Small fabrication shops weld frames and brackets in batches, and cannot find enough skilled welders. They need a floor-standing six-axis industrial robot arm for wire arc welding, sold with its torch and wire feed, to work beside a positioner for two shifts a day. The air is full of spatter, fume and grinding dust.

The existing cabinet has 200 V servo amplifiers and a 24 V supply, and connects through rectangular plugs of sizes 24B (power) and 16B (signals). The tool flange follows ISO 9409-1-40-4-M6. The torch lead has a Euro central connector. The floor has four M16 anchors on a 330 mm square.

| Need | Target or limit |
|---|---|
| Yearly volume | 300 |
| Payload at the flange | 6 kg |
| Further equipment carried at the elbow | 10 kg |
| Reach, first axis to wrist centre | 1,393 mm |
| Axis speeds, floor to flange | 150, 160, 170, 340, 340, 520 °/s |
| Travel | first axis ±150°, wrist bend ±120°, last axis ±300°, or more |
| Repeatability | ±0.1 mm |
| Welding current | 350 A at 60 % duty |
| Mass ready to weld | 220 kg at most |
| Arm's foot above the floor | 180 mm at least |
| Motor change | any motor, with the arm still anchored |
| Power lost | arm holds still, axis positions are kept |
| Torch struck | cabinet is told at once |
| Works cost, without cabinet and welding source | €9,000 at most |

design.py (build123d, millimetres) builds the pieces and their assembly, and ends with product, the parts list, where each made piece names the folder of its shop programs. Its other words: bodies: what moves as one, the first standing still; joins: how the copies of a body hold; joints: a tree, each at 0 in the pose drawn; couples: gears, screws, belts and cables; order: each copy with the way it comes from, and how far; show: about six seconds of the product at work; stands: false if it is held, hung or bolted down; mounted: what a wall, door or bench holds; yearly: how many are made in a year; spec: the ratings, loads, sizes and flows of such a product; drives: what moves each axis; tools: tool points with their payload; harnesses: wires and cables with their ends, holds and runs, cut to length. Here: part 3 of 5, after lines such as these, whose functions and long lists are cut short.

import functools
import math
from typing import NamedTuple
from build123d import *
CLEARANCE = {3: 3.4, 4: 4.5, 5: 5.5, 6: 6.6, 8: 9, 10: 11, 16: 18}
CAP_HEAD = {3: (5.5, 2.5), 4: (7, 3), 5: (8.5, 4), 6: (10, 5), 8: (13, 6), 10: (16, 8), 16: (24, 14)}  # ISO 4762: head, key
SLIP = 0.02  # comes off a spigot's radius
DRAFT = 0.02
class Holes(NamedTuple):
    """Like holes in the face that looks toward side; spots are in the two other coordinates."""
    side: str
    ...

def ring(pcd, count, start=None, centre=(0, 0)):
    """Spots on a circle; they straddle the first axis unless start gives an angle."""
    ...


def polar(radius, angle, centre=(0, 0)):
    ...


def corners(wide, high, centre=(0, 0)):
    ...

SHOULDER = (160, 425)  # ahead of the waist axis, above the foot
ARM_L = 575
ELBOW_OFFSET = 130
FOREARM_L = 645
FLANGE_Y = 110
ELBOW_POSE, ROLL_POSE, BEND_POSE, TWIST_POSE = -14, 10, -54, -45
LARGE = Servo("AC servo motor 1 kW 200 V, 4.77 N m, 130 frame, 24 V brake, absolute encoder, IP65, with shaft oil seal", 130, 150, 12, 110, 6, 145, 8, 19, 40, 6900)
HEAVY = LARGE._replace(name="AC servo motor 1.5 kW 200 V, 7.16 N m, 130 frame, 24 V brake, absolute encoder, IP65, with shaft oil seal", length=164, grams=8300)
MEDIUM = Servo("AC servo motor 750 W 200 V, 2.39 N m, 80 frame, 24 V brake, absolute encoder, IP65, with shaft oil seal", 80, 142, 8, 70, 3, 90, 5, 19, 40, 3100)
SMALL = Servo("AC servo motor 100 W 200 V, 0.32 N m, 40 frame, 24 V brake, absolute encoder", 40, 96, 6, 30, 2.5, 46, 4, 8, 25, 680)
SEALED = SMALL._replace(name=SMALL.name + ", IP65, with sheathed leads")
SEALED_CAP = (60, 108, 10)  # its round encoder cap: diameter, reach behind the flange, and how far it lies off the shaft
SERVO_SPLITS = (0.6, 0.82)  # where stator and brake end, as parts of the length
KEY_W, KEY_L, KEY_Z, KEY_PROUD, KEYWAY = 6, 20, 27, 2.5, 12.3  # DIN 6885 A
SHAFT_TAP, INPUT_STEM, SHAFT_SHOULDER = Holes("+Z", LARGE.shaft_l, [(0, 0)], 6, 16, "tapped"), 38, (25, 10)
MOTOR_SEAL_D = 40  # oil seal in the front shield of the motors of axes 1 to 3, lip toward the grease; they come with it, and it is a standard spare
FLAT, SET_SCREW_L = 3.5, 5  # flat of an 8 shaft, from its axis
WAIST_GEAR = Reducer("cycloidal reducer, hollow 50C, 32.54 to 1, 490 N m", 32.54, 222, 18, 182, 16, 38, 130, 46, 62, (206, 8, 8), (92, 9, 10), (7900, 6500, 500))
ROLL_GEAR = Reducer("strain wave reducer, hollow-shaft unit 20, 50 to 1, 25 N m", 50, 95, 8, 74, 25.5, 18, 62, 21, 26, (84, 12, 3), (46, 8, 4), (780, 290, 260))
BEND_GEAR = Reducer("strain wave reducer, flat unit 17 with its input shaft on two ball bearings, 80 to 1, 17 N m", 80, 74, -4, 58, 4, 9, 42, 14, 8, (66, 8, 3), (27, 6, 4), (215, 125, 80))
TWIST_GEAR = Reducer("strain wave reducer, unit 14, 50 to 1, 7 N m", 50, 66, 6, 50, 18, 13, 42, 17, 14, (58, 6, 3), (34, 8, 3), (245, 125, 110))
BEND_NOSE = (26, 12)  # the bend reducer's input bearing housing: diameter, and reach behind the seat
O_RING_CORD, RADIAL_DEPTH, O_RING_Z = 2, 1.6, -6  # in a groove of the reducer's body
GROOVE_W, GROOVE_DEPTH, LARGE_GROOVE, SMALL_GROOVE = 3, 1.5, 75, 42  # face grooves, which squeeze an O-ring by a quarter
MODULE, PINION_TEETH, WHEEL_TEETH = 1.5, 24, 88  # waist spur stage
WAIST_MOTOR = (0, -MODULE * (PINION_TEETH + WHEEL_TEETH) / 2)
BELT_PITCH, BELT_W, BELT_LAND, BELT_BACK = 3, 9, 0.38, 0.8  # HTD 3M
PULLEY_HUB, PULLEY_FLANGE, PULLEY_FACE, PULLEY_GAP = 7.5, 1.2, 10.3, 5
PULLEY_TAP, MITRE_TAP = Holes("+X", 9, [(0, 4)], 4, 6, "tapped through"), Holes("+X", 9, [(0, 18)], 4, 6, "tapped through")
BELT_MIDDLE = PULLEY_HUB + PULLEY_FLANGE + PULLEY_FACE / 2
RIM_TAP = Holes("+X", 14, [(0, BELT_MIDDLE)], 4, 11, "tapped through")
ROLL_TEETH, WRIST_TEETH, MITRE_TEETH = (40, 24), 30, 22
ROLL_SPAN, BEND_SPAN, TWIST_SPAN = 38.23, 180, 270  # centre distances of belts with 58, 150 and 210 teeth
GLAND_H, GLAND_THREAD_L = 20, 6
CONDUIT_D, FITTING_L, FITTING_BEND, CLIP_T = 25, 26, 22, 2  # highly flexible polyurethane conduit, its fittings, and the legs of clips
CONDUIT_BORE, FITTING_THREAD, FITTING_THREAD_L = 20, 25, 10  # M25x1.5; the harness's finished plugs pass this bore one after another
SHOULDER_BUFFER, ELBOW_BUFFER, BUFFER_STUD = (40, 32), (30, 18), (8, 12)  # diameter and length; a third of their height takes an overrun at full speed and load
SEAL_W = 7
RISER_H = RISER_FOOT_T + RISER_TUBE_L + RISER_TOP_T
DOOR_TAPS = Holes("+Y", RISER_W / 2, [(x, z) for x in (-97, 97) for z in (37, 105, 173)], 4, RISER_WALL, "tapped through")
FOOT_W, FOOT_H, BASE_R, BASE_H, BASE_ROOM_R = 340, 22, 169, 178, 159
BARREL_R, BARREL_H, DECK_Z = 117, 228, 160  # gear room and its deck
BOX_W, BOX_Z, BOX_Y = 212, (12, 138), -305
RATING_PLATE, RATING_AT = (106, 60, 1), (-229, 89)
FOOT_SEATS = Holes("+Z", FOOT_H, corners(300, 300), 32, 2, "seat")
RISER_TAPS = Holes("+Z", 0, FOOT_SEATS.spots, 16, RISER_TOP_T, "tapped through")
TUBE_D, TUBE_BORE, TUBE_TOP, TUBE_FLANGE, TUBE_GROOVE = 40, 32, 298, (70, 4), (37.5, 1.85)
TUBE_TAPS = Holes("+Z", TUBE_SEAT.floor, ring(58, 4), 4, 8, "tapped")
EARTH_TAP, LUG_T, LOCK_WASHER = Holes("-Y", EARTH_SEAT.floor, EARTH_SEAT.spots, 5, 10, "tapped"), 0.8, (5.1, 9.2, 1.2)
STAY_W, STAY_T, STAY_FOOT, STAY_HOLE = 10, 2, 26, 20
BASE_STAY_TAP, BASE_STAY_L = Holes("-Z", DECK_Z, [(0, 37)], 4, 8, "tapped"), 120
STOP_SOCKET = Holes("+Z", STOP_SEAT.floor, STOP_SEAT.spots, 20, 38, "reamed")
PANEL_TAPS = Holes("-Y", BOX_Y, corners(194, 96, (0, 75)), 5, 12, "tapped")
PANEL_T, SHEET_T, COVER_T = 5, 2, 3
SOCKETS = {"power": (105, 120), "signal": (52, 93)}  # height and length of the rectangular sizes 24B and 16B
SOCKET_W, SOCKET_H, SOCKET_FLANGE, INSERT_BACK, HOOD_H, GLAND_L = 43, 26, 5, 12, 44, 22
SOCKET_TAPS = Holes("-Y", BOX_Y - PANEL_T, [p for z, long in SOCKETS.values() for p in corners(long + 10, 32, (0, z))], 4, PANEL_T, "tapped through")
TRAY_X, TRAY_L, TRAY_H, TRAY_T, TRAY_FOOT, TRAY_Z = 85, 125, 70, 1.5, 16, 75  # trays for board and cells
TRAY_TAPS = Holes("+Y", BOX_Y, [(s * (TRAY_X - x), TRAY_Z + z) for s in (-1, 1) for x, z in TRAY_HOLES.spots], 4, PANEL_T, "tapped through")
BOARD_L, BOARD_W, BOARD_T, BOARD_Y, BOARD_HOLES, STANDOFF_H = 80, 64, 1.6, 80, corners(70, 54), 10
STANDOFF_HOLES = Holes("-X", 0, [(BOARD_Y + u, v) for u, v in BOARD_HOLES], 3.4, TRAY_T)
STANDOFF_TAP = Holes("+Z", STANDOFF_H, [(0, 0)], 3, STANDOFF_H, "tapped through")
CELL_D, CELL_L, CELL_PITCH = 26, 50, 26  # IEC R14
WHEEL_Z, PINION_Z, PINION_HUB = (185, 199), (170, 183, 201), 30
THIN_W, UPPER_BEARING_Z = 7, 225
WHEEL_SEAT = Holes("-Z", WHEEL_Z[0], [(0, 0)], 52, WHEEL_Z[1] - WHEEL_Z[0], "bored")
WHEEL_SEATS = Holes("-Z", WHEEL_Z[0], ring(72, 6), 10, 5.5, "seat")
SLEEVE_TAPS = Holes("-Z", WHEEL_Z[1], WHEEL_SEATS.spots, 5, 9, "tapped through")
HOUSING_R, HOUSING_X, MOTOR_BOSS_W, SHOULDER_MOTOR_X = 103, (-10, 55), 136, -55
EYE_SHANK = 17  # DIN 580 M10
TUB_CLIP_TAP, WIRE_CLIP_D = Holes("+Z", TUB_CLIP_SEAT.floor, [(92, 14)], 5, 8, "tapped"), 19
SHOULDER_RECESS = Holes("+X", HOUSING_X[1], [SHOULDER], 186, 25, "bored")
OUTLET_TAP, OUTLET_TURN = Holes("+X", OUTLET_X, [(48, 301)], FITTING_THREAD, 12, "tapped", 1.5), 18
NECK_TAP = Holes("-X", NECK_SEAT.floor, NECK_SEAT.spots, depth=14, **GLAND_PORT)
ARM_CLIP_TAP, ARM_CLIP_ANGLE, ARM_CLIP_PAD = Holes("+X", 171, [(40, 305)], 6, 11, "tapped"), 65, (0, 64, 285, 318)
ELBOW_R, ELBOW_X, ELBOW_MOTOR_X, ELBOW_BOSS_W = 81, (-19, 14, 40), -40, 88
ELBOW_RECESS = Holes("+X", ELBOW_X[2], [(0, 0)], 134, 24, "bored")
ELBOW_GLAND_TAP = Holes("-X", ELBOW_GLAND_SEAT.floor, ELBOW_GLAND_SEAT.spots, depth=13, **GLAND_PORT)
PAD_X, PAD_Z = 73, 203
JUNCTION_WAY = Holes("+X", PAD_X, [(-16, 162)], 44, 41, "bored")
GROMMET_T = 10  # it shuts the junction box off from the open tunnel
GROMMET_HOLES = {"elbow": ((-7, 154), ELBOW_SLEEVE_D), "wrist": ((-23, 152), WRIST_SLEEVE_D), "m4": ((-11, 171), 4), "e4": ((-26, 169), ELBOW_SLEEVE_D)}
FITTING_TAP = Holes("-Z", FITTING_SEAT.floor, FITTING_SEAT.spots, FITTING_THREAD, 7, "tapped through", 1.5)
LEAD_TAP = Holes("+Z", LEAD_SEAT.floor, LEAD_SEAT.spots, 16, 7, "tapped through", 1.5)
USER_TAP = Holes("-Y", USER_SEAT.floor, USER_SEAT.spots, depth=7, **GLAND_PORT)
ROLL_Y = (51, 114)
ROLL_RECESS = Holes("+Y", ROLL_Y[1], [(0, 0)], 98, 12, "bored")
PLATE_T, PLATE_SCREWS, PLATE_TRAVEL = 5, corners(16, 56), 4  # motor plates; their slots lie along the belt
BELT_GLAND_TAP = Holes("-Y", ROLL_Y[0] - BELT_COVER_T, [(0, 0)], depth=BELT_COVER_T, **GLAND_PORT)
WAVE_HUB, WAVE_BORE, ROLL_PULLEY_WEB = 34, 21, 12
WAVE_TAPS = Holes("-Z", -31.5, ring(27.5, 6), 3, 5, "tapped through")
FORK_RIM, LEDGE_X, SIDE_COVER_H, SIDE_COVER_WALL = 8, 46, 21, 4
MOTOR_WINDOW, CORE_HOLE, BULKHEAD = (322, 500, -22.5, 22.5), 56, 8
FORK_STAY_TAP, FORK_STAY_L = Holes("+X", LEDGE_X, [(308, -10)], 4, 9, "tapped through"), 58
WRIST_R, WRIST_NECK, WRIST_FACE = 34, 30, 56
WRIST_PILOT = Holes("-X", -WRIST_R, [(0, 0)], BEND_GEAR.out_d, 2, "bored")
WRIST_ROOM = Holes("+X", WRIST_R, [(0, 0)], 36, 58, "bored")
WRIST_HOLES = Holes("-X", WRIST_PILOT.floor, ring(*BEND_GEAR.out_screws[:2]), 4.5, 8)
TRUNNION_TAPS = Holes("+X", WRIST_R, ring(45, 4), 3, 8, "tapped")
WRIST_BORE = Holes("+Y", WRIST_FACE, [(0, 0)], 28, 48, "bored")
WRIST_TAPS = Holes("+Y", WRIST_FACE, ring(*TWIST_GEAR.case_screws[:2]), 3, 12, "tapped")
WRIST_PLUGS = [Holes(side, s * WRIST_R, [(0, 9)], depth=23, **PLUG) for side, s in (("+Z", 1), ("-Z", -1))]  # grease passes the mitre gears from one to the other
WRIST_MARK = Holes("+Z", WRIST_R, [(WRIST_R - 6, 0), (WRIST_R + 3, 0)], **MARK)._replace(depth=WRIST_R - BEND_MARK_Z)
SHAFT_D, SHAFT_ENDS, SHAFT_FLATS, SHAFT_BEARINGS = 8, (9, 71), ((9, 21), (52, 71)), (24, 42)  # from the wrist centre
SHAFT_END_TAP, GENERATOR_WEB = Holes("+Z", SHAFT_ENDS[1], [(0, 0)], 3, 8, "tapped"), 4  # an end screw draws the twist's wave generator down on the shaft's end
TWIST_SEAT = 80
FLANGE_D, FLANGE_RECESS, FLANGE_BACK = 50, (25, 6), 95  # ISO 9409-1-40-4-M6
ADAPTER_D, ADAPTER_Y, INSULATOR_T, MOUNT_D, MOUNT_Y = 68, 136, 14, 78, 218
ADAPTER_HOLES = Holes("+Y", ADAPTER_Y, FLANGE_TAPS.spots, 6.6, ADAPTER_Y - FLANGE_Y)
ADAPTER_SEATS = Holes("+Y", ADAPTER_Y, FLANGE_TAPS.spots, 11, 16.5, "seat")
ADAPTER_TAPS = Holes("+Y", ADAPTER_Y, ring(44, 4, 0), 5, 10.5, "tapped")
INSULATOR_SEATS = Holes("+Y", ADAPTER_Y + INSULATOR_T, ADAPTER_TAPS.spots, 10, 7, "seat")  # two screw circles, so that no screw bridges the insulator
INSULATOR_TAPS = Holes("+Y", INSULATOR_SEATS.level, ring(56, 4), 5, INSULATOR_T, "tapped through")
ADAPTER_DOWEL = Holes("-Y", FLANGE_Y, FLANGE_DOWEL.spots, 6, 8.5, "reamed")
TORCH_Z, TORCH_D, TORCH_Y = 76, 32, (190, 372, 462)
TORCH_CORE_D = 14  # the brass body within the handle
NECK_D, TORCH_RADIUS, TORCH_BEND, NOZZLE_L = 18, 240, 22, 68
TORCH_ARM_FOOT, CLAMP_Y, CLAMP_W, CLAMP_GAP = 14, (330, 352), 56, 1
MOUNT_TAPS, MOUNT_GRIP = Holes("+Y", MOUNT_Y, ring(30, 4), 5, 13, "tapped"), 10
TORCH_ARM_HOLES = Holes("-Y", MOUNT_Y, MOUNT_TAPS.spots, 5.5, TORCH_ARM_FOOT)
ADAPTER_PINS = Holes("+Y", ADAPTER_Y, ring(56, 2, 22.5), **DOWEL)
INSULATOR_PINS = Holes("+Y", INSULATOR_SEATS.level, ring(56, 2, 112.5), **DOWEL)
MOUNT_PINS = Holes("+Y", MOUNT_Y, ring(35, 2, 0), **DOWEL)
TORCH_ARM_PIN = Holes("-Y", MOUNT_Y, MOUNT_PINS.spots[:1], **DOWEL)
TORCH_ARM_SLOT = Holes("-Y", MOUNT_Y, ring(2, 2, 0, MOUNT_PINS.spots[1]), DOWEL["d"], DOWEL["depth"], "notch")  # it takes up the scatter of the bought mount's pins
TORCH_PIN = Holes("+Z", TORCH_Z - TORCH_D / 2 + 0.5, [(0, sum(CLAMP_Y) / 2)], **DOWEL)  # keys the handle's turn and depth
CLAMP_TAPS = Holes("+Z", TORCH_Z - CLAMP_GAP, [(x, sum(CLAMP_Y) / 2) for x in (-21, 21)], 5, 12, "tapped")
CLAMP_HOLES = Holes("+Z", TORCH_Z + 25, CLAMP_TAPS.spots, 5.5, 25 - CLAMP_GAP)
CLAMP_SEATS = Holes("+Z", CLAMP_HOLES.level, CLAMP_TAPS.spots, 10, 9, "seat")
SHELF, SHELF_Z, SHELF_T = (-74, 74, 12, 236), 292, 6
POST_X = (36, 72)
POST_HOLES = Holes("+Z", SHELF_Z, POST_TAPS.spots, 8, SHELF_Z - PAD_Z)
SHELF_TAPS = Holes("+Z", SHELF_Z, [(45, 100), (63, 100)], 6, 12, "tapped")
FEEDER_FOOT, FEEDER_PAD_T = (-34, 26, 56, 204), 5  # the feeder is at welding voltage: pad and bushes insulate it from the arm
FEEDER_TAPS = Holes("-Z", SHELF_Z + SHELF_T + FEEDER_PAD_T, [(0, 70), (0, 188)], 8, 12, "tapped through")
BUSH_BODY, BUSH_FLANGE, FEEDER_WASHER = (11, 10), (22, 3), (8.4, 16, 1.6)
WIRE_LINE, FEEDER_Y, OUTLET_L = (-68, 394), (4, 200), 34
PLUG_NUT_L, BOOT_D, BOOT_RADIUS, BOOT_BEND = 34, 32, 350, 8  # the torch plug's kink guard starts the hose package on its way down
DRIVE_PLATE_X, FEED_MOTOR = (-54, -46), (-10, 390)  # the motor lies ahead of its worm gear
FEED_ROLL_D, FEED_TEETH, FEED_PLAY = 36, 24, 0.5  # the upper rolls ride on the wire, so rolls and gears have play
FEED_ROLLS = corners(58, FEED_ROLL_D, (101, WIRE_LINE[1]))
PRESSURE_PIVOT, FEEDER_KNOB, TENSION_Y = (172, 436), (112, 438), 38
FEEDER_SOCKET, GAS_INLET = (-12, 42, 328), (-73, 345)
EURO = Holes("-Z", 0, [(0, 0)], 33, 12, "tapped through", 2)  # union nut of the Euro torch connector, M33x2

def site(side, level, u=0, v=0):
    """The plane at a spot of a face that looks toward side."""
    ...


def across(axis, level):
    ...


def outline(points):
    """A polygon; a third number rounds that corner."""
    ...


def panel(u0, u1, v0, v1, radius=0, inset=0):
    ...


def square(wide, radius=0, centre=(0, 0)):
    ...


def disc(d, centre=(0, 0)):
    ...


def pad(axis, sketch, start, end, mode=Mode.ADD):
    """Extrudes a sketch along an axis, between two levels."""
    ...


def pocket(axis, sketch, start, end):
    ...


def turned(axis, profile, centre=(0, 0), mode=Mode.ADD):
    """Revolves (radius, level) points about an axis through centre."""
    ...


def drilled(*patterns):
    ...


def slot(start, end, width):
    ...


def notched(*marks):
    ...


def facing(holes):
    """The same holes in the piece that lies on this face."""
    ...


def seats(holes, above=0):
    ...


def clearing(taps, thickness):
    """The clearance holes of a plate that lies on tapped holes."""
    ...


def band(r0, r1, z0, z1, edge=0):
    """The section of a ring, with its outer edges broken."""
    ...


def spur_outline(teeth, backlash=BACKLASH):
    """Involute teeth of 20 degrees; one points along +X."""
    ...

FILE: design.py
def torch_adapter_blank():
    r, spigot = ADAPTER_D / 2, FLANGE_RECESS[0] / 2 - SLIP
    with BuildPart() as blank:
        turned("Y", [(0, FLANGE_Y - 4), (spigot - 0.5, FLANGE_Y - 4), (spigot, FLANGE_Y - 3.5), (spigot, FLANGE_Y), (r - 2, FLANGE_Y), (r, FLANGE_Y + 2),
                     (r, ADAPTER_Y - 0.5), (r - 0.5, ADAPTER_Y), (0, ADAPTER_Y)])
    return blank.part


def make_torch_adapter():
    with BuildPart() as adapter:
        add(torch_adapter_blank())
        drilled(ADAPTER_HOLES, ADAPTER_SEATS, ADAPTER_TAPS, ADAPTER_DOWEL, ADAPTER_PINS)
    return adapter.part


def insulator_blank():
    with BuildPart() as blank:
        turned("Y", band(0, ADAPTER_D / 2, ADAPTER_Y, ADAPTER_Y + INSULATOR_T, 0.5))
    return blank.part


def make_insulator():
    with BuildPart() as insulator:
        add(insulator_blank())
        drilled(clearing(ADAPTER_TAPS, INSULATOR_T), INSULATOR_SEATS, INSULATOR_TAPS, facing(ADAPTER_PINS), INSULATOR_PINS)
    return insulator.part


# Milled pieces

def wrist_outline():
    with BuildSketch() as sketch:
        Circle(WRIST_R)
        add(panel(0, WRIST_FACE, -WRIST_R, WRIST_R))
    return sketch.face()


def make_wrist_body():
    with BuildPart() as body:
        pad("X", wrist_outline(), -WRIST_R, WRIST_R)
        pocket("Y", square(80) - disc(TWIST_GEAR.od), WRIST_NECK, WRIST_FACE)
        drilled(WRIST_PILOT, WRIST_ROOM, WRIST_HOLES, TRUNNION_TAPS, WRIST_BORE, WRIST_TAPS, *WRIST_PLUGS)
        notched(WRIST_MARK)
    return body.part


def torch_arm_outline():
    foot, (start, end), top = MOUNT_Y + TORCH_ARM_FOOT, CLAMP_Y, CLAMP_TAPS.level
    return outline([(MOUNT_Y, -22), (foot, -22), (foot, 20, 8), (foot + 38, 40, 20), (end, 40), (end, top), (start, top), (start, 54, 8), (MOUNT_Y, 54, 6)])


def make_torch_arm():
    with BuildPart() as arm:
        pad("X", torch_arm_outline(), -CLAMP_W / 2, CLAMP_W / 2)
        pocket("Y", disc(TORCH_D, (0, TORCH_Z)), CLAMP_Y[0] - 2, CLAMP_Y[1])
        drilled(TORCH_ARM_HOLES, CLAMP_TAPS, TORCH_ARM_PIN, TORCH_PIN)
        notched(TORCH_ARM_SLOT)
    return arm.part


def clamp_outline():
    with BuildSketch() as sketch:
        half = [(CLAMP_W / 2, CLAMP_HOLES.floor), (CLAMP_W / 2, CLAMP_HOLES.level, 2)]
        add(outline(half + [(-p[0], *p[1:]) for p in half[::-1]]))
        add(disc(TORCH_D, (0, TORCH_Z)), mode=Mode.SUBTRACT)
    return sketch.face()


def make_torch_clamp():
    with BuildPart() as clamp:
        pad("Y", clamp_outline(), *CLAMP_Y)
        drilled(CLAMP_HOLES, CLAMP_SEATS)
    return clamp.part


def post_outline():
    return outline([(-14, PAD_Z), (50, PAD_Z), (50, PAD_Z + 8, 10), (124, SHELF_Z - 24, 10), (124, SHELF_Z), (12, SHELF_Z), (-14, SHELF_Z - 20, 6)])


def make_feeder_post():
    with BuildPart() as post:
        pad("X", post_outline(), *POST_X)
        drilled(POST_HOLES, SHELF_TAPS)
    return post.part


# Bought: standard parts

def hex_socket(key, top, depth):
    pocket("Z", outline([polar(key / math.sqrt(3), 60 * k) for k in range(6)]), top - depth, top)


@functools.cache
def cap_screw(d, length):
    head, key = CAP_HEAD[d]
    tip = min(0.12 * d, 0.6)
    with BuildPart() as screw:
        turned("Z", [(0, -length), (d / 2 - tip, -length), (d / 2, tip - length), (d / 2, 0), (head / 2, 0), (head / 2, 0.9 * d), (head / 2 - 0.09 * d, d), (0, d)])
        hex_socket(key, d, 0.55 * d)
    return screw.part


@functools.cache
def button_screw(d, length):
    with BuildPart() as screw:
        turned("Z", [(0, -length), (0.38 * d, -length), (d / 2, 0.12 * d - length), (d / 2, 0), (0.95 * d, 0), (0.95 * d, 0.08 * d), (0.86 * d, 0.22 * d), (0.39 * d, 0.55 * d), (0, 0.55 * d)])
        hex_socket(0.625 * d, 0.55 * d, 0.33 * d)
    return screw.part


def grub_screw(d, length):
    with BuildPart() as screw:
        turned("Z", [(0, -length), (d / 2 - 0.5, -length), (d / 2, 0.5 - length), (d / 2, 0), (0, 0)])
        hex_socket(d / 2, 0, 0.39 * length)
    return screw.part


def make_standoff():
    with BuildPart() as standoff:
        pad("Z", outline([polar(5.5 / math.sqrt(3), 60 * k) for k in range(6)]), 0, STANDOFF_H)
        drilled(STANDOFF_TAP)
    return standoff.part


@functools.cache
def plain_ring(bore, outside, width, edge=0):
    """Washers, dowels, bearing rings and cells, standing on z = 0."""
    with BuildPart() as part:
        turned("Z", band(bore / 2, outside / 2, 0, width, edge))
    return part.part


def inner_ring(bore, outside, width):
    return plain_ring(bore, bore + 0.32 * (outside - bore), width)


def outer_ring(bore, outside, width):
    return plain_ring(bore + 0.32 * (outside - bore) + 0.1, outside, width, 0.3)


@functools.cache
def circlip(bore, outside, thick):
    with BuildPart() as clip:
        add(plain_ring(bore, outside, thick))
        pocket("Z", panel(0, outside, -2.5, 2.5), 0, thick)
    return clip.part


@functools.cache
def o_ring(seat):
    """In its groove, where a bore of this diameter squeezes it by a fifth."""
    with BuildPart() as seal:
        Torus(seat / 2 - RADIAL_DEPTH + O_RING_CORD / 2, O_RING_CORD / 2)
    return seal.part


def face_ring(mean):
    """It lies on the floor of a groove in the face z = 0."""
    with BuildPart() as seal:
        with Locations((0, 0, O_RING_CORD / 2 - GROOVE_DEPTH)):
            Torus(mean / 2, O_RING_CORD / 2)
    return seal.part


def o_ring_groove(seat, z, axis="Z"):
    turned(axis, band(seat / 2 - RADIAL_DEPTH, seat / 2, z - GROOVE_W / 2, z + GROOVE_W / 2), mode=Mode.SUBTRACT)


def lip_seal(shaft, bore):
    r, outer = shaft / 2 - 0.3, bore / 2 + 0.12  # free sizes of lip and rubber jacket
    with BuildPart() as seal:
        turned("Z", [(outer, 0), (outer, SEAL_W), (r + 1.5, SEAL_W), (r + 1.4, 5), (r, 2), (r + 1.6, 0.4), (r + 2.4, 1), (r + 2.4, 5), (outer - 1.3, 5), (outer - 1.3, 0)])
    return seal.part


def stud_buffer(d, height):
    r, long = BUFFER_STUD[0] / 2, BUFFER_STUD[1]
    with BuildPart() as buffer:
        turned("Z", [(0, -long), (r - 0.6, -long), (r, 0.6 - long), (r, 0), (d / 2, 0), (d / 2, 2), (0.45 * d, height, 3), (0, height)])
    return buffer.part


def make_insulating_bush():
    (body, long), (flange, thick), bore = BUSH_BODY, BUSH_FLANGE, FEEDER_WASHER[0] / 2
    with BuildPart() as bush:
        turned("Z", [(bore, -long), (body / 2, -long), (body / 2, 0), (flange / 2, 0), (flange / 2, thick), (bore, thick)])
    return bush.part


def key_outline():
    return panel(-KEY_W / 2, KEY_W / 2, KEY_Z - KEY_L / 2, KEY_Z + KEY_L / 2, KEY_W / 2 - 0.1)


def make_key():
    with BuildPart() as key:
        pad("X", key_outline(), LARGE.shaft / 2 + KEY_PROUD - KEY_W, LARGE.shaft / 2 + KEY_PROUD)
    return key.part


def screw_plug(d, length, flange, key):
    with BuildPart() as plug:
        turned("Z", [(0, -length), (d / 2 - 0.7, -length), (d / 2, 0.7 - length), (d / 2, 0), (flange / 2, 0), (flange / 2, 2.5), (flange / 2 - 0.5, 3), (0, 3)])
        hex_socket(key, 3, 5)
    return plug.part


def make_eye_bolt():
    with BuildPart() as bolt:
        turned("Z", [(0, -EYE_SHANK), (4.2, -EYE_SHANK), (5, 0.8 - EYE_SHANK), (5, 0), (12.5, 0), (12.5, 3.6), (3, 8), (0, 8)])
        with Locations(Location((0, 0, 23), (90, 0, 0))):
            Torus(17.5, 5)
    return bolt.part


def make_grommet():
    with BuildPart() as grommet:  # drawn at its free size
        turned("X", band(0, JUNCTION_WAY.d / 2 + 0.3, PAD_X - GROMMET_T, PAD_X, 1), JUNCTION_WAY.spots[0])
        drilled(*(Holes("+X", PAD_X, [p], d, GROMMET_T) for p, d in GROMMET_HOLES.values()))
    return grommet.part


def make_core_plug():
    r = CORE_HOLE / 2
    with BuildPart() as plug:
        turned("Z", [(0, 0), (r - 3, 0), (r - 3, -BULKHEAD - 4), (r - 1, -BULKHEAD - 4), (r + 1.2, -BULKHEAD), (r, -BULKHEAD), (r, 0), (r + 1.5, 0), (r + 1.5, 2), (0, 2)])
    return plug.part


def clip_sizes(d):
    """Of a rubber-lined P-clip: how far the bundle lies beside the screw, and how high."""
    return d / 2 + 8, d / 2 + 2.8


@functools.cache
def p_clip(d, wide, screw):
    """The screw stands at the origin, and the bundle runs along Y on its +X side."""
    aside, high = clip_sizes(d)
    with BuildPart() as clip:
        pad("Y", disc(2 * high - 0.4, (aside, high)), -wide / 2, wide / 2)
        pad("Z", outline([(aside, -wide / 2), (aside, wide / 2), (-wide / 2, wide / 2, 5), (-wide / 2, -wide / 2, 5)]), 0, CLIP_T)
        pocket("Y", disc(d, (aside, high)), -wide / 2, wide / 2)
        drilled(Holes("+Z", CLIP_T, [(0, 0)], CLEARANCE[screw], CLIP_T))
    return clip.part


def fitting_thread():
    bore, r = CONDUIT_BORE / 2, FITTING_THREAD / 2
    turned("Z", [(bore, -FITTING_THREAD_L), (r - 0.7, -FITTING_THREAD_L), (r, 0.7 - FITTING_THREAD_L), (r, 0), (bore, 0)])
    pad("Z", outline([polar(r + 4.8, 60 * k) for k in range(6)]) - disc(CONDUIT_BORE), 0, 4)


def fitting_socket():
    bore, r = CONDUIT_BORE / 2, CONDUIT_D / 2
    return [(bore, 0), (r + 2, 0), (r + 2, 6), (r + 4, 8), (r + 4, FITTING_L, 2), (r, FITTING_L), (r, 4), (bore, 4)]


def make_conduit_fitting():
    with BuildPart() as fitting:
        fitting_thread()
        turned("Z", fitting_socket())
    return fitting.part


def elbow_socket():
    """Where the conduit elbow's bend ends; z runs on along the conduit."""
    return Pos(FITTING_BEND, 0, 4 + FITTING_BEND) * Rot(0, 90, 0)


def make_conduit_elbow():
    with BuildPart() as fitting:
        fitting_thread()
        revolve(across("Z", 4) * (disc(CONDUIT_D + 2) - disc(CONDUIT_BORE + 2)), Axis((FITTING_BEND, 0, 4), (0, 1, 0)), 90)
        add(elbow_socket() * turned("Z", fitting_socket(), mode=Mode.PRIVATE))
    return fitting.part


def cable_gland(thread, bore):
    r = thread / 2
    with BuildPart() as gland:
        turned("Z", [(0, -GLAND_THREAD_L), (r - 0.7, -GLAND_THREAD_L), (r, 0.7 - GLAND_THREAD_L), (r, 0), (r + 1, 0), (r + 1, GLAND_H, 3), (0, GLAND_H)])
        for low, high in ((0, 4), (8, 15)):
            pad("Z", outline([polar(1.36 * r, 60 * k) for k in range(6)]), low, high)
        pocket("Z", disc(bore), 0, GLAND_H)
        pocket("Z", disc(thread - 5), -GLAND_THREAD_L, 4)
    return gland.part


def make_user_socket():
    with BuildPart() as socket:
        turned("Z", [(0, -12), (9.3, -12), (10, -11.3), (10, 0), (15, 0), (15, 4), (12, 4), (12, 12, 1), (8, 12), (8, 5), (0, 5)])
        for p in ring(9, 6):
            pad("Z", disc(1.5, p), 5, 10)
    return socket.part


def base_socket(long):
    """Panel housing with insert and two locking levers; its flange lies on z = 0."""
    with BuildPart() as socket:
        pad("Z", panel(-long / 2 - 10, long / 2 + 10, -SOCKET_W / 2, SOCKET_W / 2, 5), 0, SOCKET_FLANGE)
        pad("Z", panel(-long / 2, long / 2, -SOCKET_W / 2, SOCKET_W / 2, 4), SOCKET_FLANGE, SOCKET_H)
        pad("Z", panel(-long / 2 + 5, long / 2 - 5, -17, 17, 3), -INSERT_BACK, SOCKET_H + 10)
        for s in (1, -1):
            pad("Y", outline([(s * (long / 2 - 24), 12, 3), (s * (long / 2 + 13), 22, 3), (s * (long / 2 + 13), 38, 3), (s * (long / 2 - 20), 38, 3)]), -24, 24)
        pocket("Z", panel(-long / 2, long / 2, -SOCKET_W / 2, SOCKET_W / 2) - panel(-long / 2 + 5, long / 2 - 5, -17, 17, 3), SOCKET_H, 40)
        for s in (1, -1):
            pocket("Z", panel(s * long / 2, s * (long / 2 + 10), -SOCKET_W / 2, SOCKET_W / 2), SOCKET_FLANGE, 40)
        drilled(Holes("+Z", SOCKET_FLANGE, corners(long + 10, 32), 4.5, SOCKET_FLANGE))
    return socket.part


def base_hood(long):
    top = SOCKET_H + HOOD_H
    with BuildPart() as hood:
        pad("Z", panel(-long / 2, long / 2, -SOCKET_W / 2, SOCKET_W / 2, 7), SOCKET_H, top)
        fillet(hood.edges().group_by(Axis.Z)[-1], 6)
        pocket("Z", panel(-long / 2 + 5, long / 2 - 5, -17, 17, 3), SOCKET_H, top - 4)
        pad("Z", outline([polar(15, 60 * k) for k in range(6)]), top, top + 7)
        turned("Z", [(0, top), (12, top), (12, top + GLAND_L, 3), (0, top + GLAND_L)])
    return hood.part


def make_cell_tie():
    """A cable tie round both cells and through the tray."""
    half, top = (CELL_PITCH + CELL_D) / 2, TRAY_T + CELL_D
    loop = lambda t: outline([(-t, -half - t), (top + t, -half - t, CELL_D / 2 + t), (top + t, half + t, CELL_D / 2 + t), (-t, half + t)])
    with BuildPart() as tie:
        pad("Y", loop(1.2) - loop(0), -2.4, 2.4)
        pad("Y", panel(top, top + 5, -3, 3), -3.5, 3.5)
    return tie.part


def make_encoder_board():
    with BuildPart() as board:
        pad("Z", panel(-BOARD_L / 2, BOARD_L / 2, -BOARD_W / 2, BOARD_W / 2), 0, BOARD_T)
        drilled(Holes("+Z", BOARD_T, BOARD_HOLES, 3.2, BOARD_T))
    return board.part


# Bought: servo motors

def servo_sockets(m):
    """Power and encoder socket: mouth, the way the plug comes out, and size."""
    if m.frame == SMALL.frame:
        return [((out, 0, -z * m.length), (1, 0, 0), 14) for out, z in ((m.frame / 2 + 7, 0.7), (m.frame / 2 + (11 if m is SEALED else 7), 0.91))]
    size, out = (20 if m is MEDIUM else 26), m.frame / 2 + (14 if m is MEDIUM else 17)
    return [((out, 12, 16 - 0.7 * m.length), (0, 0, 1), size), ((out, -14, 14 - 0.91 * m.length), (0, 0, 1), 14)]


def servo_socket(m, which):
    (x, y, z), _, size = servo_sockets(m)[which]
    if m.frame == SMALL.frame:
        pad("X", panel(-size / 2, size / 2, z - 5, z + 5, 1), m.frame / 2 - 2, x)
    else:
        pad("X", panel(y - size / 2, y + size / 2, z - 24, z - 6, 3), 0.4 * m.frame, x + size / 2)
        pad("Z", disc(size - 2, (x, y)), z - 6, z)


def servo_outline(m):
    """The body's section, fluted at the corners for the screws."""
    with BuildSketch() as sketch:
        add(square(m.frame - 1) & disc(m.pcd))
        for p in ring(m.pcd, 4):
            add(disc(CAP_HEAD[m.screw][0] + 2, p), mode=Mode.SUBTRACT)
    return sketch.face()


@functools.cache
def servo_stator(m):
    end = -SERVO_SPLITS[0] * m.length
    with BuildPart() as stator:
        pad("Z", square(m.frame) & disc(m.pcd + CAP_HEAD[m.screw][0] + 2), -m.flange, 0)
        pad("Z", servo_outline(m), end, -m.flange)
        turned("Z", band(0, m.pilot / 2 - SLIP, -1, m.pilot_h, 0.5))
        pocket("Z", disc(0.5 * m.frame + 1), end + 6, -m.flange - 4)
        pocket("Z", disc(m.shaft + 0.1), end, m.pilot_h)
        if m is not SMALL:
            pocket("Z", disc(SHAFT_SHOULDER[0] + 0.1), -m.flange - 4, m.pilot_h)
            drilled(Holes("+Z", m.pilot_h, [(0, 0)], MOTOR_SEAL_D, SEAL_W, "bored"))
        drilled(Holes("+Z", 0, ring(m.pcd, 4), CLEARANCE[m.screw], m.flange))
    return stator.part


@functools.cache
def servo_brake(m):
    start, end = (-f * m.length for f in SERVO_SPLITS)
    with BuildPart() as brake:
        pad("Z", servo_outline(m), end, start)
        servo_socket(m, 0)
        pocket("Z", disc(0.66 * m.frame), start - 6, start)
        pocket("Z", disc(m.shaft + 2), end, start)
    return brake.part


@functools.cache
def servo_encoder(m):
    start, r = -SERVO_SPLITS[1] * m.length, 0.4 * m.frame + 3.5
    with BuildPart() as encoder:
        turned("Z", [(0, -m.length), (r, -m.length, 0.07 * m.frame), (r, start), (0, start)])
        servo_socket(m, 1)
        pocket("Z", disc(0.75 * m.frame), 4 - m.length, start)
    return encoder.part


def make_sealed_encoder():
    (d, reach, offset), start = SEALED_CAP, -SERVO_SPLITS[1] * SEALED.length
    with BuildPart() as encoder:
        turned("Z", [(0, -reach), (d / 2 - 12, -reach), (d / 2 - 11, 1.5 - reach), (d / 2 - 1, 1.5 - reach, 6),
                     (d / 2 - 0.6, start - 5), (d / 2, start - 5), (d / 2, start, 1), (0, start)], (0, offset))
        servo_socket(SEALED, 1)
        pocket("Z", disc(d - 12, (0, offset)), 5 - reach, start - 3)
        pocket("Z", disc(0.75 * SEALED.frame), start - 3, start)
    return encoder.part


@functools.cache
def servo_rotor(m):
    brake, encoder = (-f * m.length for f in SERVO_SPLITS)
    with BuildPart() as rotor:
        turned("Z", band(0, m.shaft / 2, encoder - 8, m.shaft_l, 0.5))
        pad("Z", disc(0.5 * m.frame), brake + 6.1, -m.flange - 4.1)  # magnets
        pad("Z", disc(0.62 * m.frame), brake - 4.5, brake - 1.5)  # brake disc
        pad("Z", disc(0.5 * m.frame), encoder - 6, encoder - 5)  # code disc
        if m is SMALL:
            pocket("Z", panel(FLAT, 6, -4, 4), 6, m.shaft_l)
        else:
            pad("Z", disc(SHAFT_SHOULDER[0]), -m.flange - 5, SHAFT_SHOULDER[1])
            pocket("X", key_outline(), m.shaft / 2 + KEY_PROUD - KEY_W, m.shaft)
            drilled(SHAFT_TAP)
    return rotor.part


# Bought: reducers

def output_taps(g):
    return Holes("+Z", g.out_z, ring(*g.out_screws[:2]), g.out_screws[2], 1.75 * g.out_screws[2] + 1, "tapped through")


def reducer_shell(g):
    turned("Z", band(0, g.body / 2 - SLIP, -g.depth, g.top, 0.5))
    turned("Z", band(0, g.od / 2, min(g.flange, 0), max(g.flange, 0), 0.3))
    drilled(Holes("+Z", max(g.flange, 0), ring(*g.case_screws[:2]), CLEARANCE[g.case_screws[2]], abs(g.flange)))


def carrier_section(g, play):
    """The carrier of a cycloidal reducer; between its two main bearings the discs reach out to the pins."""
    r, low, high = g.out_d / 2 - SLIP + play, 12 - g.depth - play, g.top - 12 + play
    return [(0, -g.depth), (r, -g.depth), (r, low), (r + 5, low), (r + 5, high), (r, high), (r, g.out_z - 0.5), (r - 0.5, g.out_z), (0, g.out_z)]


def cycloidal_case(g):
    with BuildPart() as case:
        reducer_shell(g)
        turned("Z", carrier_section(g, 0.05), mode=Mode.SUBTRACT)
        o_ring_groove(g.body, O_RING_Z)
    return case.part


def cycloidal_output(g):
    with BuildPart() as output:
        turned("Z", carrier_section(g, 0))
        pocket("Z", disc(g.bore + 1), -g.depth, g.out_z)
        drilled(output_taps(g))
    return output.part


def input_gear(g):
    """On the motor's shaft, in the motor's frame; its teeth run inside the reducer."""
    tip = SHAFT_TAP.level
    with BuildPart() as gear:
        turned("Z", [(LARGE.shaft / 2 + 0.5, 11), (14.5, 11), (14.5, tip + 2), (9, tip + 6), (9, tip + INPUT_STEM - 12), (g.bore / 2, tip + INPUT_STEM - 12),
                     (g.bore / 2, tip + INPUT_STEM), (3.3, tip + INPUT_STEM), (3.3, tip), (LARGE.shaft / 2, tip), (LARGE.shaft / 2, 11.5)])
        pocket("Z", panel(0, KEYWAY, -KEY_W / 2, KEY_W / 2), 10, tip - 2)
    return gear.part


def make_input_sleeve():
    top, r = WHEEL_Z[1], WHEEL_SEAT.d / 2
    with BuildPart() as sleeve:
        turned("Z", [(r - 2, top - THIN_W), (r - 0.5, top - THIN_W), (r - SLIP, top - THIN_W + 0.5), (r - SLIP, top), (43, top), (43, top + SLEEVE_TAPS.depth),
                     (WAIST_GEAR.bore / 2, top + SLEEVE_TAPS.depth), (WAIST_GEAR.bore / 2, UPPER_BEARING_Z + THIN_W), (r, UPPER_BEARING_Z + THIN_W), (r, UPPER_BEARING_Z), (r - 2, UPPER_BEARING_Z)])
        drilled(SLEEVE_TAPS)
    return sleeve.part


def wave_levels(g):
    """Mouth and floor of the flexspline's cup."""
    return 2 - g.depth, output_taps(g).floor - 1


def flexspline_section(g, play):
    r, mouth = g.out_d / 2 - SLIP + play, wave_levels(g)[0] - play
    return [(0, mouth), (r, mouth), (r, g.top - 7 - play), (r + 2, g.top - 7 - play), (r + 2, g.top - 2 + play), (r, g.top - 2 + play), (r, g.out_z - 0.5), (r - 0.5, g.out_z), (0, g.out_z)]


def wave_case(g):
    with BuildPart() as case:
        reducer_shell(g)
        turned("Z", flexspline_section(g, 0.05), mode=Mode.SUBTRACT)
        if g is BEND_GEAR:
            turned("Z", band(g.bore / 2 + 0.05, BEND_NOSE[0] / 2, -BEND_NOSE[1], -g.depth))
        pocket("Z", disc(g.out_d if g is TWIST_GEAR else g.bore + 0.1), -g.depth, 0)  # the twist unit is open, and slides over its wave generator
        if g is TWIST_GEAR:
            o_ring_groove(g.body, O_RING_Z)
    return case.part


def wave_output(g):
    with BuildPart() as output:
        turned("Z", flexspline_section(g, 0))
        pocket("Z", disc(g.out_d - 2), *wave_levels(g))
        if g is ROLL_GEAR:
            pocket("Z", disc(WAVE_BORE), 0, g.out_z)
        drilled(output_taps(g))
    return output.part


def wave_generator(g):
    (mouth, floor), shoulder = wave_levels(g), SHAFT_END_TAP.level - TWIST_SEAT
    with BuildPart() as cam:
        pad("Z", disc(g.out_d - 2.2), mouth, mouth + min(8, floor - mouth - 1))
        pad("Z", disc(g.bore), -g.depth - 1, shoulder + GENERATOR_WEB if g is TWIST_GEAR else floor - 0.05)
        if g is ROLL_GEAR:
            turned("Z", band(0, WAVE_HUB / 2, WAVE_TAPS.level, -g.depth - 0.05, 0.3))
            pocket("Z", disc(WAVE_BORE), WAVE_TAPS.level, floor)
            drilled(WAVE_TAPS)
        elif g is BEND_GEAR:
            turned("Z", band(0, SHAFT_D / 2, -SMALL.shaft_l, -g.depth, 0.5))
            pocket("Z", panel(FLAT, 6, -4, 4), -SMALL.shaft_l, -BEND_NOSE[1] - 1)
        else:
            pocket("Z", disc(SHAFT_D) - panel(FLAT, 6, -4, 4), -g.depth - 1, shoulder)
            drilled(clearing(SHAFT_END_TAP._replace(level=shoulder), GENERATOR_WEB))
    return cam.part


# Bought: belts, pulleys, mitre gears

def pitch_radius(teeth):
    return teeth * BELT_PITCH / (2 * math.pi)


def pulley_rim(teeth):
    """Flanges and teeth above the hub."""
    r, start = pitch_radius(teeth) - BELT_LAND, PULLEY_HUB + PULLEY_FLANGE
    groove = [(-1.1, 0), (-0.65, 1.3), (0.65, 1.3), (1.1, 0)]
    pad("Z", outline([polar(r - deep, k * 360 / teeth + math.degrees(u / r)) for k in range(teeth) for u, deep in groove]), start, start + PULLEY_FACE)
    for z in (PULLEY_HUB, start + PULLEY_FACE):
        pad("Z", disc(2 * r + 4), z, z + PULLEY_FLANGE)


def belt_point(teeth, span, s, h):
    """The point s along the pitch line, clockwise from the middle of the first pulley's wrap, and h outside it."""
    r1, r2 = map(pitch_radius, teeth)
    a = math.asin((r1 - r2) / span)
    wrap, run = r1 * (math.pi / 2 + a), span * math.cos(a)
    half = wrap + run + r2 * (math.pi / 2 - a)
    side, s = (1, s) if s <= half else (-1, 2 * half - s)
    if s < wrap:
        x, y = polar(r1 + h, 180 - math.degrees(s / r1))
    elif s < wrap + run:
        x, y = polar(s - wrap, -math.degrees(a), polar(r1 + h, 90 - math.degrees(a)))
    else:
        x, y = polar(r2 + h, math.degrees((half - s) / r2), (span, 0))
    return x, side * y


def belt_teeth(teeth, span):
    r1, r2 = map(pitch_radius, teeth)
    return round((2 * span + math.pi * (r1 + r2) + (r1 - r2) ** 2 / span) / BELT_PITCH)


def timing_belt(teeth, span):
    r1, r2 = (pitch_radius(n) + BELT_BACK for n in teeth)
    a = 90 - math.degrees(math.asin((r1 - r2) / span))
    tooth = [(-1, 0), (-0.5, 1.15), (0.5, 1.15), (1, 0)]
    with BuildPart() as belt:
        with BuildSketch():
            with BuildLine():
                for s in (1, -1):
                    Line(polar(r1, s * a), polar(r2, s * a, (span, 0)))
                ThreePointArc(polar(r1, a), (-r1, 0), polar(r1, -a))
                ThreePointArc(polar(r2, a, (span, 0)), (span + r2, 0), polar(r2, -a, (span, 0)))
            make_face()
        extrude(amount=BELT_W / 2, both=True)
        inside = [belt_point(teeth, span, k * BELT_PITCH + u, -BELT_LAND - deep) for k in range(belt_teeth(teeth, span)) for u, deep in tooth]
        pocket("Z", Face(Wire.make_polygon(inside[::-1])), -BELT_W, BELT_W)
    return belt.part


@functools.cache
def pulley(teeth):
    with BuildPart() as wheel:
        pulley_rim(teeth)
        pad("Z", disc(2 * PULLEY_TAP.level), 0, PULLEY_HUB)
        pocket("Z", disc(SHAFT_D), 0, 2 * BELT_MIDDLE)
        drilled(PULLEY_TAP)
    return wheel.part


def make_bend_pulley():
    """It has no hub, so that the belt runs close to the reducer's input bearing."""
    with BuildPart() as wheel:
        pulley_rim(WRIST_TEETH)
        pocket("Z", disc(SHAFT_D), 0, 2 * BELT_MIDDLE)
        drilled(RIM_TAP)
    return wheel.part


def make_roll_pulley():
    with BuildPart() as wheel:
        pulley_rim(ROLL_TEETH[0])
        pocket("Z", disc(WAVE_BORE), 0, 2 * BELT_MIDDLE)
        pocket("Z", disc(WAVE_HUB), PULLEY_HUB + ROLL_PULLEY_WEB, 2 * BELT_MIDDLE)
        drilled(Holes("-Z", PULLEY_HUB, WAVE_TAPS.spots, 3.4, ROLL_PULLEY_WEB))
    return wheel.part


def make_mitre_gear():
    """Module 1; the apex of the pitch cone is the origin."""
    r, toe, lean = MITRE_TEETH / 2, 0.7, math.sqrt(0.5)
    flank = [(-1.6, 0.9), (-0.5, 0.83), (0, 0.7), (0.5, 0.51), (1, 0.27)]  # height over the pitch cone, half thickness
    heel = [Vector(r + h * lean, s * w, r - h * lean) for s in (1, -1) for h, w in flank[::s]]
    tooth = Solid.make_loft([Wire.make_polygon([p * f for p in heel]) for f in (toe, 1)], ruled=True)
    root = (r - 1.25 * lean, r + 1.25 * lean)
    with BuildPart() as gear:
        turned("Z", [(SHAFT_D / 2, toe * root[1]), (toe * root[0], toe * root[1]), root, (MITRE_TAP.level, 14.5), (MITRE_TAP.level, 21.5), (5.5, 21.5),
                     (5.5, SHAFT_BEARINGS[0]), (SHAFT_D / 2, SHAFT_BEARINGS[0])])
        with PolarLocations(0, MITRE_TEETH, 90 / MITRE_TEETH):
            add(tooth)
        drilled(MITRE_TAP)
    return gear.part


# Bought: welding equipment

def make_collision_mount():
    start, r = ADAPTER_Y + INSULATOR_T, MOUNT_D / 2
    with BuildPart() as mount:
        turned("Y", [(0, start), (r - 3, start), (r - 3, start + 10), (r, start + 12), (r, MOUNT_Y - 15, 3), (r - 5, MOUNT_Y - 14), (r - 5, MOUNT_Y - 4, 2), (22, MOUNT_Y - 4), (22, MOUNT_Y), (0, MOUNT_Y)])
        drilled(clearing(INSULATOR_TAPS, MOUNT_GRIP), Holes("+Y", MOUNT_Y, INSULATOR_TAPS.spots, 9.5, MOUNT_Y - start - MOUNT_GRIP, "seat"), MOUNT_TAPS)
        drilled(facing(INSULATOR_PINS), MOUNT_PINS)
        turned("X", [(0, r - 5), (3, r - 5), (3, r, 2.5), (0, r)], (start + 5, 0))  # its signal lamp
    return mount.part


def torch_tip():
    """Where the swan neck ends; z runs on along the wire."""
    y, z = polar(TORCH_RADIUS, 90 - TORCH_BEND, (TORCH_Y[2], TORCH_Z - TORCH_RADIUS))
    return Pos(0, y, z) * Rot(-90 - TORCH_BEND, 0, 0)


def make_torch_handle():
    start, end, _ = TORCH_Y
    core, r = TORCH_CORE_D / 2, TORCH_D / 2
    with BuildPart() as handle:
        turned("Y", [(core, start), (13, start), (r, start + 24), (r, end - 8), (11, end), (core, end)], (0, TORCH_Z))
        drilled(facing(TORCH_PIN)._replace(level=TORCH_Z - r))
    return handle.part


def make_torch():
    start, end, bend = TORCH_Y
    core, neck = TORCH_CORE_D / 2, NECK_D / 2
    with BuildPart() as torch:
        turned("Y", [(0, start), (core, start), (core, end), (11, end), (11, end + 14), (neck, end + 18), (neck, bend), (0, bend)], (0, TORCH_Z))
        revolve(across("Y", bend) * disc(NECK_D, (0, TORCH_Z)), Axis((0, bend, TORCH_Z - TORCH_RADIUS), (-1, 0, 0)), TORCH_BEND)
        add(torch_tip() * turned("Z", [(0, 0), (NECK_D / 2, 0), (NECK_D / 2, 25), (4, 32), (3, NOZZLE_L - 2), (0.6, NOZZLE_L - 1), (0.6, NOZZLE_L + 12), (0, NOZZLE_L + 12)], mode=Mode.PRIVATE))
    return torch.part


def make_gas_nozzle():
    with BuildPart() as nozzle:
        turned("Z", [(NECK_D / 2, 2), (12, 2), (12, NOZZLE_L - 22), (9, NOZZLE_L), (7.5, NOZZLE_L), (NECK_D / 2, NOZZLE_L - 22)])
    return nozzle.part

def make_feeder_body():
    (x, z), (back, front), (face, behind), foot = WIRE_LINE, FEEDER_Y, DRIVE_PLATE_X, FEEDER_TAPS.level
    with BuildPart() as gear_case:
        pad("Y", outline([(behind - 6, 336, 8), (4, 350, 10), (30, 380, 10), (8, 431, 8), (behind - 6, 428, 8)]), back + 8, 120)
        fillet(gear_case.edges().filter_by(Plane.XZ), 4)
    with BuildPart() as body:
        pad("Z", panel(*FEEDER_FOOT, 6), foot, foot + FEEDER_TAPS.depth)
        for y in (88, 164):  # legs
            pad("Y", outline([(-32, foot + 4), (-8, foot + 4), (-8, 362), (behind, 362), (behind, 346, 6)]), y - 5, y + 5)
        pad("X", outline([(back + 8, 338, 8), (150, 346, 20), (front, 372), (front, 420, 6), (182, 450, 12), (156, 450, 8), (146, 430, 6), (back + 8, 428, 6)]), face, behind)  # drive plate
        add(gear_case.part)
        turned("Y", [(0, 118), (34, 118), (34, 128), (31, 129), (31, 196), (32, 196), (32, 208, 5), (10, 208), (10, 213, 2), (0, 213)], FEED_MOTOR)
        pad("Y", panel(x - 12, face + 2, z - 14, z + 14, 6), back, back + 42)  # wire inlet
        pad("Y", panel(GAS_INLET[0] - 9, face, GAS_INLET[1] - 9, GAS_INLET[1] + 12, 3), back + 16, back + 42)  # gas valve
        pad("X", square(26, 4, FEEDER_SOCKET[1:]) + panel(FEEDER_SOCKET[1] - 13, FEEDER_SOCKET[1] + 13, FEEDER_SOCKET[2], 350), behind + 4, FEEDER_SOCKET[0])  # terminal box
        pad("X", disc(8, PRESSURE_PIVOT), x - 17, face)
        drilled(FEEDER_TAPS, Holes("-Y", back, [WIRE_LINE], 10, 14, "bored"), Holes("-Y", back, [WIRE_LINE], 3, 42))
    return body.part


def make_feed_roll():
    """A grooved roll on its gear, with the screw that keeps it."""
    r, groove = (FEED_ROLL_D - FEED_PLAY) / 2, DRIVE_PLATE_X[0] - WIRE_LINE[0]
    with BuildPart() as roll:
        pad("Z", spur_outline(FEED_TEETH, FEED_PLAY), 0, 7)
        turned("Z", [(0, 7), (12, 7), (12, 8), (r, 8), (r, groove - 1), (r - 1, groove), (r, groove + 1), (r, 20, 1), (11, 20), (11, 18), (7, 18), (7, 23, 1), (0, 23)])
    return roll.part


def make_pressure_arm():
    """It carries the upper rolls, and swings up on its pivot."""
    (x, z), face = WIRE_LINE, DRIVE_PLATE_X[0]
    with BuildPart() as arm:
        pad("X", slot((TENSION_Y - 4, z + 46), (PRESSURE_PIVOT[0], z + 46), 12) + disc(24, PRESSURE_PIVOT), x - 14, face)
        for y, v in FEED_ROLLS[:2]:
            pad("X", slot((y, v), (y, z + 42), 14), x - 14, face - 23)
        drilled(Holes("-X", x - 14, [PRESSURE_PIVOT], 8, 30), Holes("+Z", z + 52, [(x, TENSION_Y)], 6, 12))
    return arm.part


def make_tension_screw():
    """Its fluted cap holds the spring that loads the pressure arm."""
    with BuildPart() as screw:
        turned("Z", [(0, 14), (3, 14), (3, 52), (10, 52), (10, 54), (8, 55), (8, 57), (11, 58), (10, 67, 2), (0, 67)])
        for p in ring(23, 8):
            pocket("Z", disc(4, p), 57, 67)
    return screw.part


def make_gas_inlet():
    with BuildPart() as inlet:
        pad("Z", outline(ring(20, 6)), 0, 6)
        turned("Z", [(0, 6), (7.5, 6), (7.5, 14, 1), (0, 14)])
        pocket("Z", disc(8), 2, 14)
    return inlet.part


def make_feeder_knob():
    with BuildPart() as knob:
        turned("Z", [(0, 0), (7, 0), (7, 6), (15, 8, 2), (15, 28, 5), (0, 28)])
    return knob.part


def make_feeder_outlet():
    """The torch's socket, with its two-bolt flange and the bar that brings it the welding current."""
    flange = -OUTLET_L
    with BuildPart() as outlet:
        turned("Z", [(0, flange - 50), (3, flange - 50), (6, flange - 42), (6, flange - 34), (14, flange - 34), (14, flange), (21, flange), (21, -EURO.depth, 2),
                     (EURO.d / 2, -EURO.depth), (EURO.d / 2, 0), (0, 0)])
        bolts = ring(72, 2, 65)
        pad("Z", slot(*bolts, 22) + disc(50), flange, flange + 6)
        drilled(Holes("-Z", flange, bolts, 6.6, 6), Holes("+Z", 0, [(0, 0)], 3, OUTLET_L + 50))
        pad("X", outline([(0, flange - 10), (66, flange - 54, 20), (66, flange - 154, 4), (44, flange - 154, 4), (44, flange - 66, 8), (0, flange - 34)]), -3, 3)
        pad("X", outline(ring(19, 6, centre=(55, flange - 140))), -11, -3)  # stud of the welding lead
        pad("X", disc(10, (55, flange - 140)), -18, -11)
    return outlet.part


def boot_end():
    """Where the kink guard ends; z runs on along the hose package."""
    return Pos(0, BOOT_RADIUS, PLUG_NUT_L) * Rot(-BOOT_BEND, 0, 0) * Pos(0, -BOOT_RADIUS, 0)


def make_torch_plug():
    with BuildPart() as plug:
        turned("Z", [(0, 0), (21, 0), (21, PLUG_NUT_L - 6, 4), (BOOT_D / 2 + 2, PLUG_NUT_L), (0, PLUG_NUT_L)])
        for p in ring(46, 12):
            pocket("Z", disc(6, p), 0, PLUG_NUT_L)
        revolve(across("Z", PLUG_NUT_L) * disc(BOOT_D), Axis((0, BOOT_RADIUS, PLUG_NUT_L), (-1, 0, 0)), BOOT_BEND)
        drilled(EURO)
    return plug.part


# Where everything sits

def at(side, level, u=0, v=0, turn=0):
    return site(side, level, u, v).location * Rot(0, 0, turn)


BASE = TURRET = Pos(0, 0, RISER_H)
ARM = TURRET * Pos(0, *SHOULDER)
ELBOW = ARM * Pos(0, 0, ARM_L) * Rot(ELBOW_POSE, 0, 0)
ROLL = ELBOW * Pos(0, 0, ELBOW_OFFSET)
FORE = ROLL * Rot(0, ROLL_POSE, 0)
FORK = FORE * Pos(0, FOREARM_L, 0)
WRIST = FORK * Rot(BEND_POSE, 0, 0)
TOOL = WRIST * Rot(0, TWIST_POSE, 0)

MOTOR_1 = BASE * at("+Z", DECK_Z, *WAIST_MOTOR)
MOTOR_2 = TURRET * at("+X", SHOULDER_MOTOR_X, *SHOULDER)
MOTOR_3 = ELBOW * at("+X", ELBOW_MOTOR_X)
MOTOR_4 = ROLL * at("+Y", ROLL_Y[0] - PLATE_T, 0, ROLL_SPAN)
MOTOR_5 = FORK * at("-X", -LEDGE_X, -BEND_SPAN, 0, 180)
MOTOR_6 = FORK * at("+X", LEDGE_X, -TWIST_SPAN)
SMALL_MOTORS = [MOTOR_4, MOTOR_5, MOTOR_6]
MOTOR_SEALS = [frame * at("-Z", m.pilot_h) for frame, m in ((MOTOR_1, LARGE), (MOTOR_2, HEAVY), (MOTOR_3, MEDIUM))]
WHEEL = BASE * Rot(0, 0, 180 / WHEEL_TEETH)
SEAT_1, SEAT_2, SEAT_3 = at("+Z", BARREL_H), at("+X", SHOULDER_RECESS.floor), at("+X", ELBOW_RECESS.floor)
SEAT_4, SEAT_5, SEAT_6 = at("+Y", ROLL_RECESS.floor), at("+X", -LEDGE_X), at("+Y", TWIST_SEAT)
WRIST_SHAFTS = [FORK * at("+X", 0), WRIST * at("+Y", 0, turn=BEND_POSE)]
CARTRIDGES = [WRIST * at("+X", 0), WRIST * at("+Y", 0)]
PULLEYS = [p * Pos(0, 0, PULLEY_GAP) for p in (*SMALL_MOTORS, FORK * at("-X", -LEDGE_X), FORK * at("+X", LEDGE_X))]
ROLL_PULLEY = ROLL * at("+Y", ROLL_Y[0] - PLATE_T + PULLEY_GAP)
BELT_X = LEDGE_X + PULLEY_GAP + BELT_MIDDLE
WAIST_BEARINGS = [BASE * Pos(0, 0, z) for z in (WHEEL_Z[0], UPPER_BEARING_Z)]
SOCKET = {name: BASE * at("-Y", SOCKET_TAPS.level, 0, z) for name, (z, _) in SOCKETS.items()}
BOARD_TRAY, CELL_TRAY = BASE * Pos(-TRAY_X, BOX_Y, TRAY_Z), BASE * Pos(TRAY_X, BOX_Y, TRAY_Z) * Rot(0, 180, 0)
BOARD = BOARD_TRAY * at("+X", TRAY_T + STANDOFF_H, BOARD_Y)
CELLS = [CELL_TRAY * at("+Y", BOARD_Y - CELL_L / 2, TRAY_T + CELL_D / 2, s * CELL_PITCH / 2) for s in (-1, 1)]
STAYS = [BASE * seats(BASE_STAY_TAP)[0] * Rot(0, 0, -90) * Pos(-STAY_HOLE, 0, 0), FORE * seats(FORK_STAY_TAP, STAY_T)[0] * Rot(0, 180, 0) * Pos(-STAY_HOLE, 0, 0)]
NECK_GLAND, ELBOW_GLAND, ROLL_GLAND = (frame * seats(tap)[0] for frame, tap in ((TURRET, NECK_TAP), (ELBOW, ELBOW_GLAND_TAP), (ROLL, BELT_GLAND_TAP)))
OUTLET, CONDUIT_CLIP = TURRET * seats(OUTLET_TAP)[0] * Rot(0, 0, OUTLET_TURN), ARM * seats(ARM_CLIP_TAP)[0] * Rot(0, 0, ARM_CLIP_ANGLE - 90)
EARTH, WAIST_STOP = BASE * seats(EARTH_TAP)[0], BASE * seats(STOP_SOCKET)[0]
RATING = BASE * Pos(-BOX_W / 2, 0, FOOT_H) * Rot(0, math.degrees(math.atan(DRAFT)), 0) * at("-X", 0, RATING_AT[0], RATING_AT[1] - FOOT_H)
TUB_CLIP = TURRET * seats(TUB_CLIP_TAP)[0] * Rot(0, 0, 90)
FITTING, USER_SOCKET, GLAND = (ELBOW * seats(tap)[0] for tap in (FITTING_TAP, USER_TAP, LEAD_TAP))
FEEDER_OUTLET = ELBOW * at("+Y", FEEDER_Y[1] + OUTLET_L, *WIRE_LINE)
TORCH_PLUG = FEEDER_OUTLET * Pos(0, 0, -EURO.depth)


def on(frame, taps, grip=0):
    return [frame * seat for seat in seats(taps, grip)]


# Screws: standard, thread, length, and where their heads bear. Cap screws are class 12.9; the earth screw has a lock washer, and all others get threadlocker.
SCREWS = {
    "Foot screw": ("ISO4762", 16, 40, on(BASE, RISER_TAPS, FOOT_SEATS.floor + 3)),
    "Door screw": ("ISO7380", 4, 10, on(Pos(), DOOR_TAPS, SHEET_T)),
    "Panel screw": ("ISO4762", 5, 12, on(BASE, PANEL_TAPS, PANEL_T)),
    "Socket screw": ("ISO4762", 4, 10, on(BASE, SOCKET_TAPS, SOCKET_FLANGE)),
    "Earth screw": ("ISO4762", 5, 10, on(BASE, EARTH_TAP, LUG_T + LOCK_WASHER[2])),
    "Tray screw": ("ISO4762", 4, 6, on(BASE, TRAY_TAPS, TRAY_T)),
    "Standoff screw": ("ISO7380", 3, 5, on(BOARD_TRAY, STANDOFF_HOLES)),
    "Board screw": ("ISO7380", 3, 5, [BOARD * Pos(*p, BOARD_T) for p in BOARD_HOLES]),
    "Stay screw": ("ISO4762", 4, 8, on(BASE, BASE_STAY_TAP, STAY_T) + on(FORE, FORK_STAY_TAP, STAY_T)),
    "Tube screw": ("ISO4762", 4, 10, on(BASE, TUBE_TAPS, TUBE_FLANGE[1])),
    "Wheel screw": ("ISO4762", 5, 16, on(WHEEL, WHEEL_SEATS, -WHEEL_SEATS.depth)),
    "Pinion screw": ("ISO4762", 6, 16, [BASE * Pos(*WAIST_MOTOR, PINION_Z[2] + 2)]),
